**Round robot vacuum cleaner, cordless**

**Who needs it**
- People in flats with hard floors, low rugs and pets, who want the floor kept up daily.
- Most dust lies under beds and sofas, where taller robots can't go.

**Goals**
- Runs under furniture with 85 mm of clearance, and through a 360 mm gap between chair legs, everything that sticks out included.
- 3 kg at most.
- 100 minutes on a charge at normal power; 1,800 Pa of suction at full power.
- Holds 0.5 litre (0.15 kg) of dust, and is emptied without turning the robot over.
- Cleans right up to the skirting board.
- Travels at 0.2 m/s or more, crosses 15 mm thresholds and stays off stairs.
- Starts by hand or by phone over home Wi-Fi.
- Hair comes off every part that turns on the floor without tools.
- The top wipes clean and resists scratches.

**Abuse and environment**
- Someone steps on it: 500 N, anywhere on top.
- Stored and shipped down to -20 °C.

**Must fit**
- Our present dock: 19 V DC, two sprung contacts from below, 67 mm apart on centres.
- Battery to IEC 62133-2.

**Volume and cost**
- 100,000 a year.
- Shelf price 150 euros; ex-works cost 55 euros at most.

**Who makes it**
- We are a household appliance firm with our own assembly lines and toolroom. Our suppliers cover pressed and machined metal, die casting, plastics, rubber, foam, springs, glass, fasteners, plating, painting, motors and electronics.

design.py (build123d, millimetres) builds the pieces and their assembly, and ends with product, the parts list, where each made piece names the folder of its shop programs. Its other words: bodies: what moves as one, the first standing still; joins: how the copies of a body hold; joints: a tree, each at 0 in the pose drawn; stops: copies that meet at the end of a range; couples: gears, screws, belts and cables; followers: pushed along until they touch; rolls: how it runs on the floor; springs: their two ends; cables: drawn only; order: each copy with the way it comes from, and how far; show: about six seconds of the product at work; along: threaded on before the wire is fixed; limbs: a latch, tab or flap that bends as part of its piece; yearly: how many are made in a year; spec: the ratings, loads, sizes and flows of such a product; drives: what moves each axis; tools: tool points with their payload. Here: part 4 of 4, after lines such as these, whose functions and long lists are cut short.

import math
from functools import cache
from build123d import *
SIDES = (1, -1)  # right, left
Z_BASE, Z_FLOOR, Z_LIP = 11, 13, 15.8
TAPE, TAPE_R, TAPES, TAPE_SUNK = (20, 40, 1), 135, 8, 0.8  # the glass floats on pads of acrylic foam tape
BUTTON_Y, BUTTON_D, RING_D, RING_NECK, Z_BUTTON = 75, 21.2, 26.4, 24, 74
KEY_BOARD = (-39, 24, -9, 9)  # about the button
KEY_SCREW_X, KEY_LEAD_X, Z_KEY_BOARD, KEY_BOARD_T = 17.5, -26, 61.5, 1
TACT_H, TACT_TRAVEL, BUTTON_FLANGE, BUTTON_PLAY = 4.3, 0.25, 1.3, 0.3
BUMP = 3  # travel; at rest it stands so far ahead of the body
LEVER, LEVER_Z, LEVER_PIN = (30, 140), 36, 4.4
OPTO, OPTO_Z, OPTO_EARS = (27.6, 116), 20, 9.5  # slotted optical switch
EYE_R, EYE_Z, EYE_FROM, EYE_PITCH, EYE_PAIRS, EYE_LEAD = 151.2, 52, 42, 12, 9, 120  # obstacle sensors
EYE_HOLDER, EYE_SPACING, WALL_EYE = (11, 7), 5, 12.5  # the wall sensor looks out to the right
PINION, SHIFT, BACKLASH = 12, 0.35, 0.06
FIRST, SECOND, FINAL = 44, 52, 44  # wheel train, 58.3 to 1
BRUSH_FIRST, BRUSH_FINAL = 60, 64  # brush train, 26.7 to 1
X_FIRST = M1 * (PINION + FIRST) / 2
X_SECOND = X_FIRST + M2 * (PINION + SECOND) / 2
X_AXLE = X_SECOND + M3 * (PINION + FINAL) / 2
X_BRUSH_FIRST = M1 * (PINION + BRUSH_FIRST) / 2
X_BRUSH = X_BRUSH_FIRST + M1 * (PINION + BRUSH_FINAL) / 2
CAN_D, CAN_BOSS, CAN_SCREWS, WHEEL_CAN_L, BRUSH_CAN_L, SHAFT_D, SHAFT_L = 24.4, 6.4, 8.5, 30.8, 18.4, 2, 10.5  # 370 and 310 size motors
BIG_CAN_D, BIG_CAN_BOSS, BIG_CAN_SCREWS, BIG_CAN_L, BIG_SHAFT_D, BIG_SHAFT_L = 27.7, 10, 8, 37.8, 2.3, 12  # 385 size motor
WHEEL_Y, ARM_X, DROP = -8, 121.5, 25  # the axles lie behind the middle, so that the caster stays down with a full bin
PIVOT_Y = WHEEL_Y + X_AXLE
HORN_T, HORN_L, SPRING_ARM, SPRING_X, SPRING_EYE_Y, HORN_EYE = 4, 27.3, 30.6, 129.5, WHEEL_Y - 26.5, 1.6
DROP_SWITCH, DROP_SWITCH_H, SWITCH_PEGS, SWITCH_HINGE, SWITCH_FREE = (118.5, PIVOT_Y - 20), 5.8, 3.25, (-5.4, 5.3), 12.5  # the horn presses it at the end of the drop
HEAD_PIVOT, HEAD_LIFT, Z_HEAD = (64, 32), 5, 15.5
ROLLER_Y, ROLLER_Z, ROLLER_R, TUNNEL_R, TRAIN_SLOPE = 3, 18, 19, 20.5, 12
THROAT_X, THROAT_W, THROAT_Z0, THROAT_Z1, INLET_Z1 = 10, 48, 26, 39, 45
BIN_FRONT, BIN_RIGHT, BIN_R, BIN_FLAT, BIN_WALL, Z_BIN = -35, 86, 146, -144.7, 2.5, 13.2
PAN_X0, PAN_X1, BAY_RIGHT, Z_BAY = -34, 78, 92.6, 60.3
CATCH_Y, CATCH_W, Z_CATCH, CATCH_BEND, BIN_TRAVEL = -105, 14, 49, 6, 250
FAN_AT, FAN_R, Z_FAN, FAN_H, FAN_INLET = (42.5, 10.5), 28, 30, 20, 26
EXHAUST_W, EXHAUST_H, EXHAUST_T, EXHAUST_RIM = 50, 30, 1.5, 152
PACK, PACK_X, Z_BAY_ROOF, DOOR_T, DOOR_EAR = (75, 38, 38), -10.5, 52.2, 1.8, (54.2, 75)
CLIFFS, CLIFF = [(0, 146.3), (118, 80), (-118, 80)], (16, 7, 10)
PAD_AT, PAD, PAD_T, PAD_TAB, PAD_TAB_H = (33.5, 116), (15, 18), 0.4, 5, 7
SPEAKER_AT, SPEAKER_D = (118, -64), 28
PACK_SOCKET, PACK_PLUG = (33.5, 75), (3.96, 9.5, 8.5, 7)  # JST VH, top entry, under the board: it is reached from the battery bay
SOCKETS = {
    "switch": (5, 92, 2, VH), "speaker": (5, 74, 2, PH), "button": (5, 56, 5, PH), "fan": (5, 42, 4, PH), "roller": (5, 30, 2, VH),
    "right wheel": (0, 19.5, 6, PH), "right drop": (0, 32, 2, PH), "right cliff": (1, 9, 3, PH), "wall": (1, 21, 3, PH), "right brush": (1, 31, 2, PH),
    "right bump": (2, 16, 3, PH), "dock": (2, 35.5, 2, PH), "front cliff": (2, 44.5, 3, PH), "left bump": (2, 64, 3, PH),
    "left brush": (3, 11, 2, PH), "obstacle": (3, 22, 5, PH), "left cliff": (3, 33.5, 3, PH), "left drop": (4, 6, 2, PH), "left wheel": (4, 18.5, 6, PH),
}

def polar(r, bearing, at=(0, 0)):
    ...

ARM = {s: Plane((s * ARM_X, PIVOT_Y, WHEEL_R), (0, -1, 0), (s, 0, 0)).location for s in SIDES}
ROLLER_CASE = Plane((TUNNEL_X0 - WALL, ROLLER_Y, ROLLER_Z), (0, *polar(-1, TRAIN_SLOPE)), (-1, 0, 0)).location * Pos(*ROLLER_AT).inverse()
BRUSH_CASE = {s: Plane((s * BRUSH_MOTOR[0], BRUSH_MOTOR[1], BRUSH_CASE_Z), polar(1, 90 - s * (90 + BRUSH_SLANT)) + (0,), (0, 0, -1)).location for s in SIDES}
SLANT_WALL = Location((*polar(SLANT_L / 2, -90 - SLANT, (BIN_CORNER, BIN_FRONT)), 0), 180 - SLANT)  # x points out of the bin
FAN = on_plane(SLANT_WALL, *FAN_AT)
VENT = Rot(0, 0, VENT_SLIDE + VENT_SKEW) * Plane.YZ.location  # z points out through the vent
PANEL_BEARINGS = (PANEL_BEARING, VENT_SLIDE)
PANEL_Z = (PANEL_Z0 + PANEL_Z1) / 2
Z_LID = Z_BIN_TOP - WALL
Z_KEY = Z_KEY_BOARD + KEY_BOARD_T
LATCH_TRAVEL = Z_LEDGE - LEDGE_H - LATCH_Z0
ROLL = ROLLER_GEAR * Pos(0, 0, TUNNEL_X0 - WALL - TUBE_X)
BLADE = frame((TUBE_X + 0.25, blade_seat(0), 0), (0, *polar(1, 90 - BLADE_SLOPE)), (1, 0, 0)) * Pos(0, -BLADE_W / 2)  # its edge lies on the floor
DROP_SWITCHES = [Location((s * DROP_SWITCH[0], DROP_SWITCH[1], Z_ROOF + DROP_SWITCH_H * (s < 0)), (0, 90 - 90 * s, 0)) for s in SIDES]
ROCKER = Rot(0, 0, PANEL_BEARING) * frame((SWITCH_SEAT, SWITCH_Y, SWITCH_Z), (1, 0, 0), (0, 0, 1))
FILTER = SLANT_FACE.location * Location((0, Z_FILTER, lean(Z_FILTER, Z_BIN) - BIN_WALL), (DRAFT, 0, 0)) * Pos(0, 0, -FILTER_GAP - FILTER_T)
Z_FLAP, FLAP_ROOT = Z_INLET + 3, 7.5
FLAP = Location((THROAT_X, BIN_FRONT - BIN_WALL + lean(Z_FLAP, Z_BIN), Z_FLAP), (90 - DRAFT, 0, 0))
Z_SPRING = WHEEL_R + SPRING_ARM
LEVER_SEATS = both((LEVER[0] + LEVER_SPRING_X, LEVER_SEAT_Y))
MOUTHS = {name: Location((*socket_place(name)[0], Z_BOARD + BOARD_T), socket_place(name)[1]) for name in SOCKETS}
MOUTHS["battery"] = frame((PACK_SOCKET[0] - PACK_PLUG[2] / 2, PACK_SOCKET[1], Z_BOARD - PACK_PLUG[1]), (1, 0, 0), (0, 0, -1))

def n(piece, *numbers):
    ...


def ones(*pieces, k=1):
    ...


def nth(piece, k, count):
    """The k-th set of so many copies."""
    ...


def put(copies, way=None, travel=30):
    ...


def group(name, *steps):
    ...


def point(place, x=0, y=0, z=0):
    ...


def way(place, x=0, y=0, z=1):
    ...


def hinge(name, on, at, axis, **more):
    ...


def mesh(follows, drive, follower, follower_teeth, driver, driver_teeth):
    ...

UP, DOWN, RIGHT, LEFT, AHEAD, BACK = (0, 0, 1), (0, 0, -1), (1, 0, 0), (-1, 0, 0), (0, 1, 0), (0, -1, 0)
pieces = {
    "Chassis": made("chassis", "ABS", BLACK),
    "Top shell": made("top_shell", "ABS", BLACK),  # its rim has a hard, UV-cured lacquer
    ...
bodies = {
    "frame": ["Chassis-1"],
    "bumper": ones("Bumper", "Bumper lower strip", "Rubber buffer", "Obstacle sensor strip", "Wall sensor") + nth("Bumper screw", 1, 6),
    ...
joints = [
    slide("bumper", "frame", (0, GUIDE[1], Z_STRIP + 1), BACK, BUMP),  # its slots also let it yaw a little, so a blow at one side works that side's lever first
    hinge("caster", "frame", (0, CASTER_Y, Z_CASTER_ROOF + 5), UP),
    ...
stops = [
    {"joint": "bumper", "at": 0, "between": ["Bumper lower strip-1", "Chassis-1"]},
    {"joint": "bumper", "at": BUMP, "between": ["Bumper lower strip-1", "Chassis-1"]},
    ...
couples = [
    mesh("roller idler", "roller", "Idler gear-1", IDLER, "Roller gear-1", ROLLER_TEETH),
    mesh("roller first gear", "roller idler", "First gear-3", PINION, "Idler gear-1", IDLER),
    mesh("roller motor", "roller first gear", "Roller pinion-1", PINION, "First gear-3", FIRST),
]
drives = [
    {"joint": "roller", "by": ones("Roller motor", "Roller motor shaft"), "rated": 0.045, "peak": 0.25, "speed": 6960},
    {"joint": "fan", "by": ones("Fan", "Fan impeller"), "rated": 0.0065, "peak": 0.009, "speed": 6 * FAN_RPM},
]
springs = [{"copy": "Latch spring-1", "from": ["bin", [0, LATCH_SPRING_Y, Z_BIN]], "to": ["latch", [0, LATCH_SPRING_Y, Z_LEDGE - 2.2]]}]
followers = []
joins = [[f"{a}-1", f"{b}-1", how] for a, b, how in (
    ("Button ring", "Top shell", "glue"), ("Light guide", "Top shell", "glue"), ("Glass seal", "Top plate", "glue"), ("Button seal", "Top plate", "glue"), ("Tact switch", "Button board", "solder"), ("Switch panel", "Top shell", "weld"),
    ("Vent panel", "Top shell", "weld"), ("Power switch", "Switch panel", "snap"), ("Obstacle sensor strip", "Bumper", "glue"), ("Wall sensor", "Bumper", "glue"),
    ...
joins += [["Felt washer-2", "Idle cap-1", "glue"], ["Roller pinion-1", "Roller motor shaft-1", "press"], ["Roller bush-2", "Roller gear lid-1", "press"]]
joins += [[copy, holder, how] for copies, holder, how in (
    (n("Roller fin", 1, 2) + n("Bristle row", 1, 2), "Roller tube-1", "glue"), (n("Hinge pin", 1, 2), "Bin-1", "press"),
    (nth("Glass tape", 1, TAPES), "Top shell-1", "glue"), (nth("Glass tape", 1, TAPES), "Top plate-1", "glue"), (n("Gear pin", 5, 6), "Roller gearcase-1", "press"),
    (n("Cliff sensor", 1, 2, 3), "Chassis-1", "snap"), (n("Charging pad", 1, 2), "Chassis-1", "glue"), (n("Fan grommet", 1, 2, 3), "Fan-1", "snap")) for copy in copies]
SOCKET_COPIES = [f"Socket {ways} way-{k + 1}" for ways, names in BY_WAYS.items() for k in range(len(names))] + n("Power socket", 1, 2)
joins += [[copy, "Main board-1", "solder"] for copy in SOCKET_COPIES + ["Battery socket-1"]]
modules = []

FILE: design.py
for k, (s, side) in enumerate(zip(SIDES, ("right", "left")), 1):
    arm, housing = f"{side.title()} wheel arm-1", f"{side.title()} wheel housing-1"
    out, inward = (s, 0, 0), (-s, 0, 0)
    bushes, pins, brush_pin, brush_pinion = nth("Axle bush", k, 2), nth("Gear pin", k, 2), f"Gear pin-{6 + k}", f"Pinion-{2 + k}"
    c = lambda piece: f"{piece}-{k}"
    bodies |= {
        f"{side} arm": [arm] + ones("Arm lid", "Wheel motor", "Encoder board", k=k) + nth("Arm screw", k, 3) + nth("Motor screw", k, 2) + pins + bushes,
        f"{side} wheel": ones("Wheel", "Tyre", "Axle", "Axle gear", k=k),
        f"{side} second gear": [c("Second gear")],
        f"{side} first gear": [c("First gear")],
        f"{side} motor": ones("Wheel motor shaft", "Pinion", "Encoder magnet", k=k),
        f"{side} drop lever": [c("Drop switch lever")],
        f"{side} brush": ones("Brush gear", "Brush hub", k=k) + nth("Bristle tuft", k, 2),
        f"{side} brush gear": [c("Brush first gear")],
        f"{side} brush motor": [c("Brush motor shaft"), brush_pinion],
        f"{side} lever": [c("Bumper lever")],
    }
    joints += [
        hinge(f"{side} arm", "frame", point(ARM[s]), RIGHT, range=[0, DROP], lifted=True),
        *[hinge(f"{side} {name}", f"{side} arm", point(ARM[s], x, 0, 5), LEFT) for name, x in (("wheel", X_AXLE), ("second gear", X_SECOND), ("first gear", X_FIRST), ("motor", 0))],
        hinge(f"{side} drop lever", "frame", point(DROP_SWITCHES[k - 1], *SWITCH_HINGE, DROP_SWITCH_H / 2), (0, 0, -s), range=[0, SWITCH_FREE]),
        *[hinge(f"{side} {name}", "frame", point(BRUSH_CASE[s], x, 0, 10), (0, 0, s)) for name, x in (("brush", X_BRUSH), ("brush gear", X_BRUSH_FIRST), ("brush motor", 0))],
        hinge(f"{side} lever", "frame", (s * LEVER[0], LEVER[1], LEVER_Z), (0, 0, -s), range=[0, 7]),
    ]
    stops += [{"joint": f"{side} arm", "at": at, "between": [arm, housing]} for at in (0, DROP)]
    couples += [
        mesh(f"{side} second gear", f"{side} wheel", c("Second gear"), PINION, c("Axle gear"), FINAL),
        mesh(f"{side} first gear", f"{side} second gear", c("First gear"), PINION, c("Second gear"), SECOND),
        mesh(f"{side} motor", f"{side} first gear", c("Pinion"), PINION, c("First gear"), FIRST),
        mesh(f"{side} brush gear", f"{side} brush", c("Brush first gear"), PINION, c("Brush gear"), BRUSH_FINAL),
        mesh(f"{side} brush motor", f"{side} brush gear", brush_pinion, PINION, c("Brush first gear"), BRUSH_FIRST),
    ]
    drives += [
        {"joint": f"{side} wheel", "by": ones("Wheel motor", "Wheel motor shaft", k=k), "rated": 0.15, "peak": 0.6, "speed": 480},
        {"joint": f"{side} brush", "by": ones("Brush motor", "Brush motor shaft", k=k), "rated": 0.022, "peak": 0.09, "speed": 900},
    ]
    followers += [
        {"joint": f"{side} lever", "between": [c("Bumper lever"), "Bumper-1"], "toward": -1},
        {"joint": f"{side} drop lever", "between": [c("Drop switch lever"), arm], "toward": -1},
    ]
    springs += [
        {"copy": c("Wheel spring"), "from": ["frame", [s * SPRING_X, SPRING_EYE_Y, Z_SPRING]], "to": [f"{side} arm", [s * SPRING_X, PIVOT_Y - HORN_EYE, Z_SPRING]]},
        {"copy": c("Bumper spring"), "from": ["frame", [*LEVER_SEATS[k - 1], LEVER_Z]], "to": [f"{side} lever", [LEVER_SEATS[k - 1][0], LEVER[1] - 1.8, LEVER_Z]]},
    ]
    joins += [[a, b, "press"] for a, b in (
        (bushes[0], arm), (bushes[1], c("Arm lid")), (c("Pinion"), c("Wheel motor shaft")), (c("Encoder magnet"), c("Wheel motor shaft")),
        (c("Axle gear"), c("Axle")), (c("Wheel"), c("Axle")), (c("Tyre"), c("Wheel")),
        (pins[0], arm), (pins[1], arm), (brush_pin, c("Brush gearcase")), (brush_pinion, c("Brush motor shaft")), (c("Brush bush"), c("Brush gear lid")))]
    joins += [[c("Encoder board"), c("Wheel motor"), "solder"], [c("Brush seal"), c("Brush gear lid"), "glue"], [c("Brush hub"), c("Brush gear"), "snap"]]
    joins += [[copy, c("Brush hub"), "glue"] for copy in nth("Bristle tuft", k, 2)]
    modules += [
        group(f"{side} axle", put([c("Axle")]), put([c("Axle gear")], out)),
        group(f"{side} arm lid", put([c("Arm lid")]), put(bushes[1:], inward)),
        group(f"{side} wheel", put([c("Wheel")]), put([c("Tyre")], out)),
        group(f"{side} arm", put([arm]), put(bushes[:1], out), put(pins, out), put(ones("Wheel motor", "Wheel motor shaft", k=k), inward, 45), put(nth("Motor screw", k, 2), out),
              put([c("Pinion")], out), put([c("First gear")], out), put([f"@{side} axle"], out, 40), put([c("Second gear")], out), put([f"@{side} arm lid"], out),
              put(nth("Arm screw", k, 3), out), put([f"@{side} wheel"], inward), put([c("Encoder board")], inward), put([c("Encoder magnet")], inward)),
        group(f"{side} brush lid", put([c("Brush gear lid")]), put([c("Brush bush")], UP), put([c("Brush seal")], DOWN)),
        group(f"{side} brush drive", put([c("Brush gearcase")]), put([brush_pin], DOWN), put(ones("Brush motor", "Brush motor shaft", k=k), UP), put(nth("Motor screw", 2 + k, 2), DOWN),
              put([brush_pinion], DOWN), put([c("Brush first gear")], DOWN), put([c("Brush gear")], DOWN), put([f"@{side} brush lid"], DOWN), put(nth("Brush case screw", k, 3), DOWN)),
        group(f"{side} brush", put([c("Brush hub")]), put(nth("Bristle tuft", k, 2), DOWN)),
        group(f"{side} lever", put([c("Bumper lever")]), put([c("Bumper spring")], BACK)),
    ]

INTO_BIN, PANEL_WAYS = way(SLANT_WALL, -1, 0, 0), [(*polar(1, a), 0) for a in PANEL_BEARINGS]
order = modules + [
    group("roller gear", put(["Roller gear-1"]), put(["Roller gear pin-1"], LEFT)),
    group("roller gear lid", put(["Roller gear lid-1"]), put(["Roller bush-2"], RIGHT)),
    group("roller drive", put(["Roller gearcase-1"]), put(n("Gear pin", 5, 6) + ["Roller gear bush-1"], LEFT), put(ones("Roller motor", "Roller motor shaft"), RIGHT), put(n("Roller motor screw", 1, 2), LEFT),
          *[put([copy], LEFT) for copy in ("Roller pinion-1", "First gear-3", "@roller gear", "Idler gear-1", "@roller gear lid")], put(n("Roller case screw", 1, 2, 3), LEFT)),
    group("roller head", put(["Roller housing-1"]), put(["@roller drive"], LEFT, 60), put(n("Roller case screw", 4, 5), RIGHT)),
    group("throat", put(["Throat plate-1"]), put(["Throat seal-1"], AHEAD), put(["Inlet gasket-1"], BACK)),
    group("end block", put(["End block-1"]), put(["Roller bush-1"], LEFT)),
    group("roller", put(["Roller tube-1"]), *[put([f"Roller fin-{k}"], way(ROLL, 0, s, 0)) for k, s in enumerate(SIDES, 1)],
          *[put([f"Bristle row-{k}"], way(ROLL, s, 0, 0)) for k, s in enumerate(SIDES, 1)], put(["Drive cap-1"], LEFT), put(["Idle cap-1"], RIGHT), put(["Roller pin-1"], RIGHT),
          put(["Felt washer-1"], LEFT), put(["Felt washer-2"], RIGHT), put(["@end block"], RIGHT)),
    group("guard", put(["Roller guard-1"]), put(["Floor blade-1"], way(BLADE), 10)),
    group("caster", put(["Caster fork-1"]), put(["Caster stem-1"], DOWN), put(["Caster roller-1"], DOWN), put(["Caster pin-1"], RIGHT)),
    group("duct", put(["Duct-1"]), put(["Outlet gasket-1"], INTO_BIN), put(["Fan gasket-1"], UP)),
    group("fan", put(ones("Fan", "Fan impeller")), put(n("Fan grommet", 1, 2, 3), UP), put(["Exhaust duct-1"], way(VENT))),
    group("bumper", put(["Bumper-1"]), put(["Bumper lower strip-1"], DOWN), put(nth("Bumper screw", 1, 6), DOWN), put(["Rubber buffer-1"], AHEAD),
          put(["Obstacle sensor strip-1"], BACK), put(["Wall sensor-1"], (*polar(-1, WALL_EYE), 0))),
    group("main board", put(["Main board-1"]), put(SOCKET_COPIES, UP), put(["Battery socket-1"], DOWN)),
    group("button board", put(["Button board-1"]), put(ones("Tact switch", "Tact switch key"), UP)),
    group("glass", put(["Top plate-1"]), put(["Glass seal-1"], UP), put(["Button seal-1"], UP)),
    group("top", put(["Top shell-1"]), *[{"put": [copy], "path": [[-6 * v for v in out], [0, 0, -60]]} for copy, out in zip(ones("Switch panel", "Vent panel"), PANEL_WAYS)],
          put(["Exhaust filter foam-1"], way(VENT, z=-1), 10), put(ones("Power switch", "Power switch rocker"), PANEL_WAYS[0]),
          put(["Light guide-1"], DOWN), put(["Button ring-1"], UP), put(nth("Glass tape", 1, TAPES), UP), put(["@glass"], UP),  # the sponge strips centre the glass
          put(["Button-1"], DOWN), put(["@button board"], DOWN), put(n("Button board screw", 1, 2), DOWN)),
    group("filter", put(["Filter frame-1"]), *[put([copy], way(FILTER)) for copy in ones("Filter mesh", "Foam pre-filter", "Pleated filter", "Filter gasket")]),
    group("lid", put(["Bin lid-1"]), put(["Lid gasket-1"], DOWN)),
    group("bin face", put(["Bin face-1"]), {"put": ["Bin latch-1"], "path": [[0, 0, 0.1 - LATCH_TRAVEL], [0, 2.6, 0], [0, 0, -55]]}),
    group("bin", put(["Bin-1"]), {"put": ["Inlet flap-1"], "path": [[0, -3, 0], [0, 0, 50]]}, put(["@filter"], way(FILTER, 0, 1, 0), 50), put(["@lid"], UP),
          put(["Hinge pin-1"], RIGHT), put(["Hinge pin-2"], LEFT), put(["Latch spring-1"], UP, 50), put(["@bin face"], UP, 60), put(n("Bin screw", 1, 2), DOWN, 50)),
    put(["Chassis-1"]), put(n("Cliff sensor", 1, 2, 3), UP, 60), put(n("Charging pad", 1, 2), DOWN), put(["Speaker-1"], UP, 60), put(["Battery pad-1"], DOWN, 50),
    put(["@caster"], DOWN, 50), put(["Duct gasket-1"], UP, 60), put(["@throat"], UP, 60),
    put(["@right brush drive"], UP, 60), put(["@left brush drive"], UP, 60), put(nth("Brush drive screw", 1, 4), UP),
    put(["@duct"], UP, 60), put(n("Duct screw", 1, 2), UP, 50), put(["@fan"], UP, 40), put(n("Washer", 5, 6, 7), UP), put(n("Post screw", 5, 6, 7), UP),
    put(["@right arm"], UP, 70), put(["@left arm"], UP, 70), put(ones("Right wheel housing", "Left wheel housing"), UP, 40), put(nth("Housing screw", 1, 6), UP, 40),
    *[put(ones("Drop switch", "Drop switch lever", k=k), UP) for k in (1, 2)],
    {**put(["@roller head"], UP, 70), "turn": {"at": [0, *HEAD_PIVOT], "axis": list(LEFT), "angle": 20}}, put(n("Pivot cap", 1, 2), UP), put(nth("Head screw", 1, 4), UP, 50),
    put(n("Wheel spring", 1, 2), UP), put(n("Bump sensor", 1, 2), UP, 50), put(nth("Bump sensor screw", 1, 4), UP, 50),
    put(["@right lever"], UP), put(["@left lever"], UP), put(n("Washer", 3, 4), UP), put(n("Post screw", 3, 4), UP),
    {"put": ["@bumper"], "path": [[0, 0, 2.5], [0, 60, 0]]}, put(n("Washer", 1, 2), UP, 50), put(n("Post screw", 1, 2), UP, 50),
    put(["@main board"], UP), put(nth("Board screw", 1, 4), UP),
    put(["@bin"], BACK, 150), put(["@top"], UP, 70), put(nth("Shell screw", 1, 6), DOWN, 60),
    put(["Battery-1"], DOWN, 50), put(["Battery door-1"], DOWN), put(n("Door screw", 1, 2), DOWN),
    {"put": ["@roller"], "path": [[6, 0, 0], [0, 0, -45]]},
    {"put": ["@guard"], "turn": {"at": [0, ROLLER_Y - TUNNEL_R - 2.7, Z_HEAD + 4.5], "axis": list(LEFT), "angle": 16}, "path": [[0, -1.4, 0], [0, 0, -30]]},
    put(["@right brush"], DOWN), put(["@left brush"], DOWN),
]


def lead(d, colours, name, *points, across=0, body="frame"):
    """Cores that run side by side from a plug on the main board through points; the last point lies on a body."""
    _, _, high, out = SOCKETS[name][3] if name in SOCKETS else PACK_PLUG
    path = [Vector(point(MOUTHS[name], x, across, high / 2)) for x in (out, out + 2)] + [Vector(*p) for p in points]
    legs = [(b - a).normalized() for a, b in zip(path, path[1:])]
    ways = [legs[0]] + [(a + b).normalized() for a, b in zip(legs[1:], legs[2:])] + [legs[-1]]
    beside, stations = Vector(way(MOUTHS[name], 0, 1, 0)), []
    for at, along in zip(path[:1] + path[2:], ways):
        beside = (beside - along * beside.dot(along)).normalized()
        stations.append((at, along, beside))
    listed, cores = lambda v: [round(c, 3) for c in v], colours.split()
    return [{"d": d, "finish": f"{colour} plastic",
             "through": [[body if at is path[-1] else "frame", listed(at + side * (d + 0.05) * (k - (len(cores) - 1) / 2)), listed(along)] for at, along, side in stations]}
            for k, colour in enumerate(cores)]


def sided(s, *points):
    return [(s * x, y, z) for x, y, z in points]


# Rails: VBAT 14.4 V, from the pack through the 8 A time-lag fuse F1 to the rocker; VM 14.4 V, from the rocker, which so cuts every drive.
# All drives at their limits take 7.5 A; the pack's, rocker's and roller's leads are 18 AWG on 10 A plugs.
# DOCK 19 V, from the charging pads to the charger U7, which holds 0.6 A and 16.8 V by itself and wakes a pack that has cut off.
# +3V3, 2 A, from the step-down U2, which is fed from VM or from DOCK.
# The 12 V motors are pulsed down from VM. Wheel motors: bridges U4 and U5, limited to 1 A, by the 6-way leads, which also bring the Hall encoders' pulses to the controller U1.
# Roller motor: Q1, with a shunt that U1 reads and the comparator U8 limits to 3.6 A. Side brush motors: Q2 and Q6, each with a shunt that U1 reads and a resettable fuse.
# Each side brush's red lead is plus, on pin 1; it goes to opposite tabs of the two motors, so that both brushes sweep inward.
# Fan: VM, with speed and pulse lines to its own driver. Speaker: Q3.
# Cliff, bump, drop, wall and obstacle sensors and the button board: +3V3 and inputs of U1, each by the lead of its name. There are no brakes.
# The battery's lead has a loop that lets the pack out, and the button's and rocker's leads let the top stand beside the chassis while they are plugged in.
cables = [
    *lead(2, "red white black", "battery", (33.5, 75, 30), (36, 79, 22), (39, 85, 19), (42, 89, 26), (42, 89, 38), (43, 84, 46), (43, 68, 46), (42, 62, 38), (40, 61, 28), (35, 62, 23),
          (PACK_X + PACK[0] / 2, 63, 24)),
    *lead(2, "red", "switch", (34, 36, 63), (46, 22, 64), (66, 26, 64), (82, 30, 64), (91, 16, 64), (90, -10, 64), (95, -40, 64.5), (106, -51, 59), (112, -55, 51), point(ROCKER, 7, 0, -20), across=2),
    *lead(2, "red", "switch", (30, 34, 63), (45, 18, 64), (66, 22, 64), (80, 26, 64), (87, 15, 64), (86, -10, 64), (92, -42, 64.5), (101, -53, 59), (107, -56, 45), point(ROCKER, 0, 0, -20), across=-2),
    *lead(1, "yellow black", "speaker", (17, 34, 61), (52, 4, 63), (80, -26, 65.5), (92, -52, 64.5), (100, -62, 58), (102, -67, 42), (107, -68, 26), (*polar(9, 200, SPEAKER_AT), Z_FLOOR + 3.2)),
    *lead(0.8, "red white blue green black", "button", (-5, 42, 57), (2, 30, 53), (20, 12, 53), (50, 6, 53), (64, 18, 52), (56, 36, 50), (30, 42, 48), (0, 43, 48), (-12, 43, 51), (-14, 45, 59),
          (-19, 52, 65.5), (KEY_LEAD_X, 62, 64.5), (KEY_LEAD_X, BUTTON_Y + KEY_BOARD[2] + 1, Z_KEY + 0.6)),
    *lead(1.3, "red black blue yellow", "fan", (-21, 32, 61), (-32, 0, 61), (-56, -24, 60), (-75, -47, 58), (*polar(16, 60, FAN), Z_FAN + FAN_H + 6)),
    *lead(2, "red", "roller", (-29, 38, 63), (-27, 27, 62), (-32, 21, 58.5), point(ROLLER_CASE, 0, 8, -BIG_CAN_L - 4.8), across=2, body="head"),
    *lead(2, "black", "roller", (-34, 39, 60), (-31, 37, 50), (-33, 28, 44.5), point(ROLLER_CASE, 0, -8, -BIG_CAN_L - 4.8), across=-2, body="head"),
    *lead(0.9, "red white black", "front cliff", (-4.5, 138, 57), (-4, 142, 48), (-2, 145, 34), (*CLIFFS[0], Z_FLOOR + CLIFF[2])),
    *lead(0.8, "red blue white green black", "obstacle", (-64, 115, 63), (-74, 112, 61), (-78, 120, 55), (*polar(EYE_R - 0.8, EYE_LEAD, (0, BUMP)), EYE_Z), body="bumper"),
    *lead(0.9, "red white black", "wall", (64, 113, 63), (92, 104, 62), (122, 78, 62), (138, 54, 62), (142.5, 42, 60), (*polar(EYE_R - 1, WALL_EYE, (0, BUMP)), EYE_Z + 5), body="bumper"),
]
for k, (s, side) in enumerate(zip(SIDES, ("right", "left"))):
    terminals = [point(BRUSH_CASE[s], 0, t * 8, -BRUSH_CAN_L - 2.3) for t in (-s, s)]
    cables += [
        *lead(1, "red black orange yellow green blue", f"{side} wheel", *sided(s, (74, 75, 56), (77, 73, 46), (79, 64, 37)), point(ARM[s], -8.6, 0, -WHEEL_CAN_L - 5.5), body=f"{side} arm"),
        *lead(0.9, "red white black", f"{side} cliff", *sided(s, (76, 101, 60), (100, 92, 51), (115, 82, 36)), (*CLIFFS[1 + k], Z_FLOOR + CLIFF[2])),
        *lead(0.9, "red green black", f"{side} bump", *sided(s, (23.5, 137, 57), (22, 136, 48), (21.5, 126, 41), (22, 121, 35), (OPTO[0] - 2.5, OPTO[1] + 4, OPTO_Z + 9))),
        *lead(1.2, "red", f"{side} brush", *sided(s, (56, 123, 59.5), (62, 121, 56.5)), terminals[0], across=-1),
        *lead(1.2, "black", f"{side} brush", *sided(s, (55, 122, 63), (68, 111, 58), (64, 102, 54)), terminals[1], across=1),
        *lead(1.2, "red" if s > 0 else "black", "dock", (4.5 + 6 * s, 139, 59), *sided(s, (18, 141, 52), (32, 134, 45), (35.5, 128, 33), (36, 120, 23), (PAD_AT[0] + PAD[0] / 2 + PAD_T, PAD_AT[1], 17)), across=-s),
        *lead(1, "white", f"{side} drop", *sided(s, (86, 81, 62), (99, 54, 61), (104, 28, 59), (108, 22.8, 58.4)), point(DROP_SWITCHES[k], -5.3, -4.4, DROP_SWITCH_H / 2), across=s),
        *lead(1, "white", f"{side} drop", *sided(s, (84.5, 79, 62), (97, 53, 61), (102, 26, 59), (108, 20.8, 58.6), (114.5, 20.8, 58.4)), point(DROP_SWITCHES[k], -0.2, -4.6, DROP_SWITCH_H / 2), across=-s),
    ]

WORK = {"right brush": 1080, "left brush": 1080, "roller": 2160, "fan": 7200}
product = {
    "name": "Robot vacuum cleaner",
    "yearly": 100000,
    "pieces": pieces, "bodies": bodies, "joins": joins, "joints": joints, "stops": stops, "couples": couples, "followers": followers,
    "springs": springs, "drives": drives, "cables": cables, "order": order,
    "limbs": [{"name": "flap", "of": "Inlet flap-1", "box": [[-30, -15, -1], [30, FLAP_ROOT, 2]], "at": point(FLAP, 0, FLAP_ROOT, 0.25), "axis": list(LEFT), "range": [0, 60]},
              {"name": "lid catch", "of": "Bin lid-1", "box": [[BIN_RIGHT - 0.3, CATCH_Y - CATCH_W, Z_CATCH - 8], [BAY_RIGHT, CATCH_Y + CATCH_W, Z_LID - 0.2]],
               "at": [BIN_RIGHT + 0.5, CATCH_Y, Z_LID - 0.2], "axis": list(BACK), "range": [0, CATCH_BEND]}],
    "rolls": {"along": list(AHEAD), "wheels": [["right wheel", "Tyre-1"], ["left wheel", "Tyre-2"], ["caster roller", "Caster roller-1"]]},
    "tools": [{"on": "Bin-1", "at": [15, -90, 25], "payload_kg": 0.15}],
    "show": [
        {"move": {"button": TACT_TRAVEL}, "seconds": 0.2},
        {"move": {"button": 0}, "seconds": 0.2},
        {"move": {"roll": 300, **WORK}, "seconds": 2, "steady": True},
        {"move": {"head": HEAD_LIFT}, "seconds": 0.3},
        {"move": {"head": 0, "bumper": BUMP}, "seconds": 0.3},
        {"move": {"roll": 200, "bumper": 0, **{joint: 1.5 * turn for joint, turn in WORK.items()}}, "seconds": 1, "steady": True},
        {"move": {"latch": LATCH_TRAVEL}, "seconds": 0.3},
        {"move": {"bin": BIN_TRAVEL}, "seconds": 1},
        {"move": {"lid catch": CATCH_BEND}, "seconds": 0.2},
        {"move": {"lid": 140}, "seconds": 1},
    ],
    "spec": {"size": [320, 325, 74], "grams": 2400, "volts": 14.4, "watts": 22, "run_hours": 1.67,
             "flows": [{"of": "air", "bar": 0.018, "in": [THROAT_X, ROLLER_Y - TUNNEL_R - 1, (THROAT_Z0 + THROAT_Z1) / 2], "out": point(VENT, 0, PANEL_Z, EXHAUST_RIM - 2), "open": {"flap": 60}, "bore": 10}]},
}
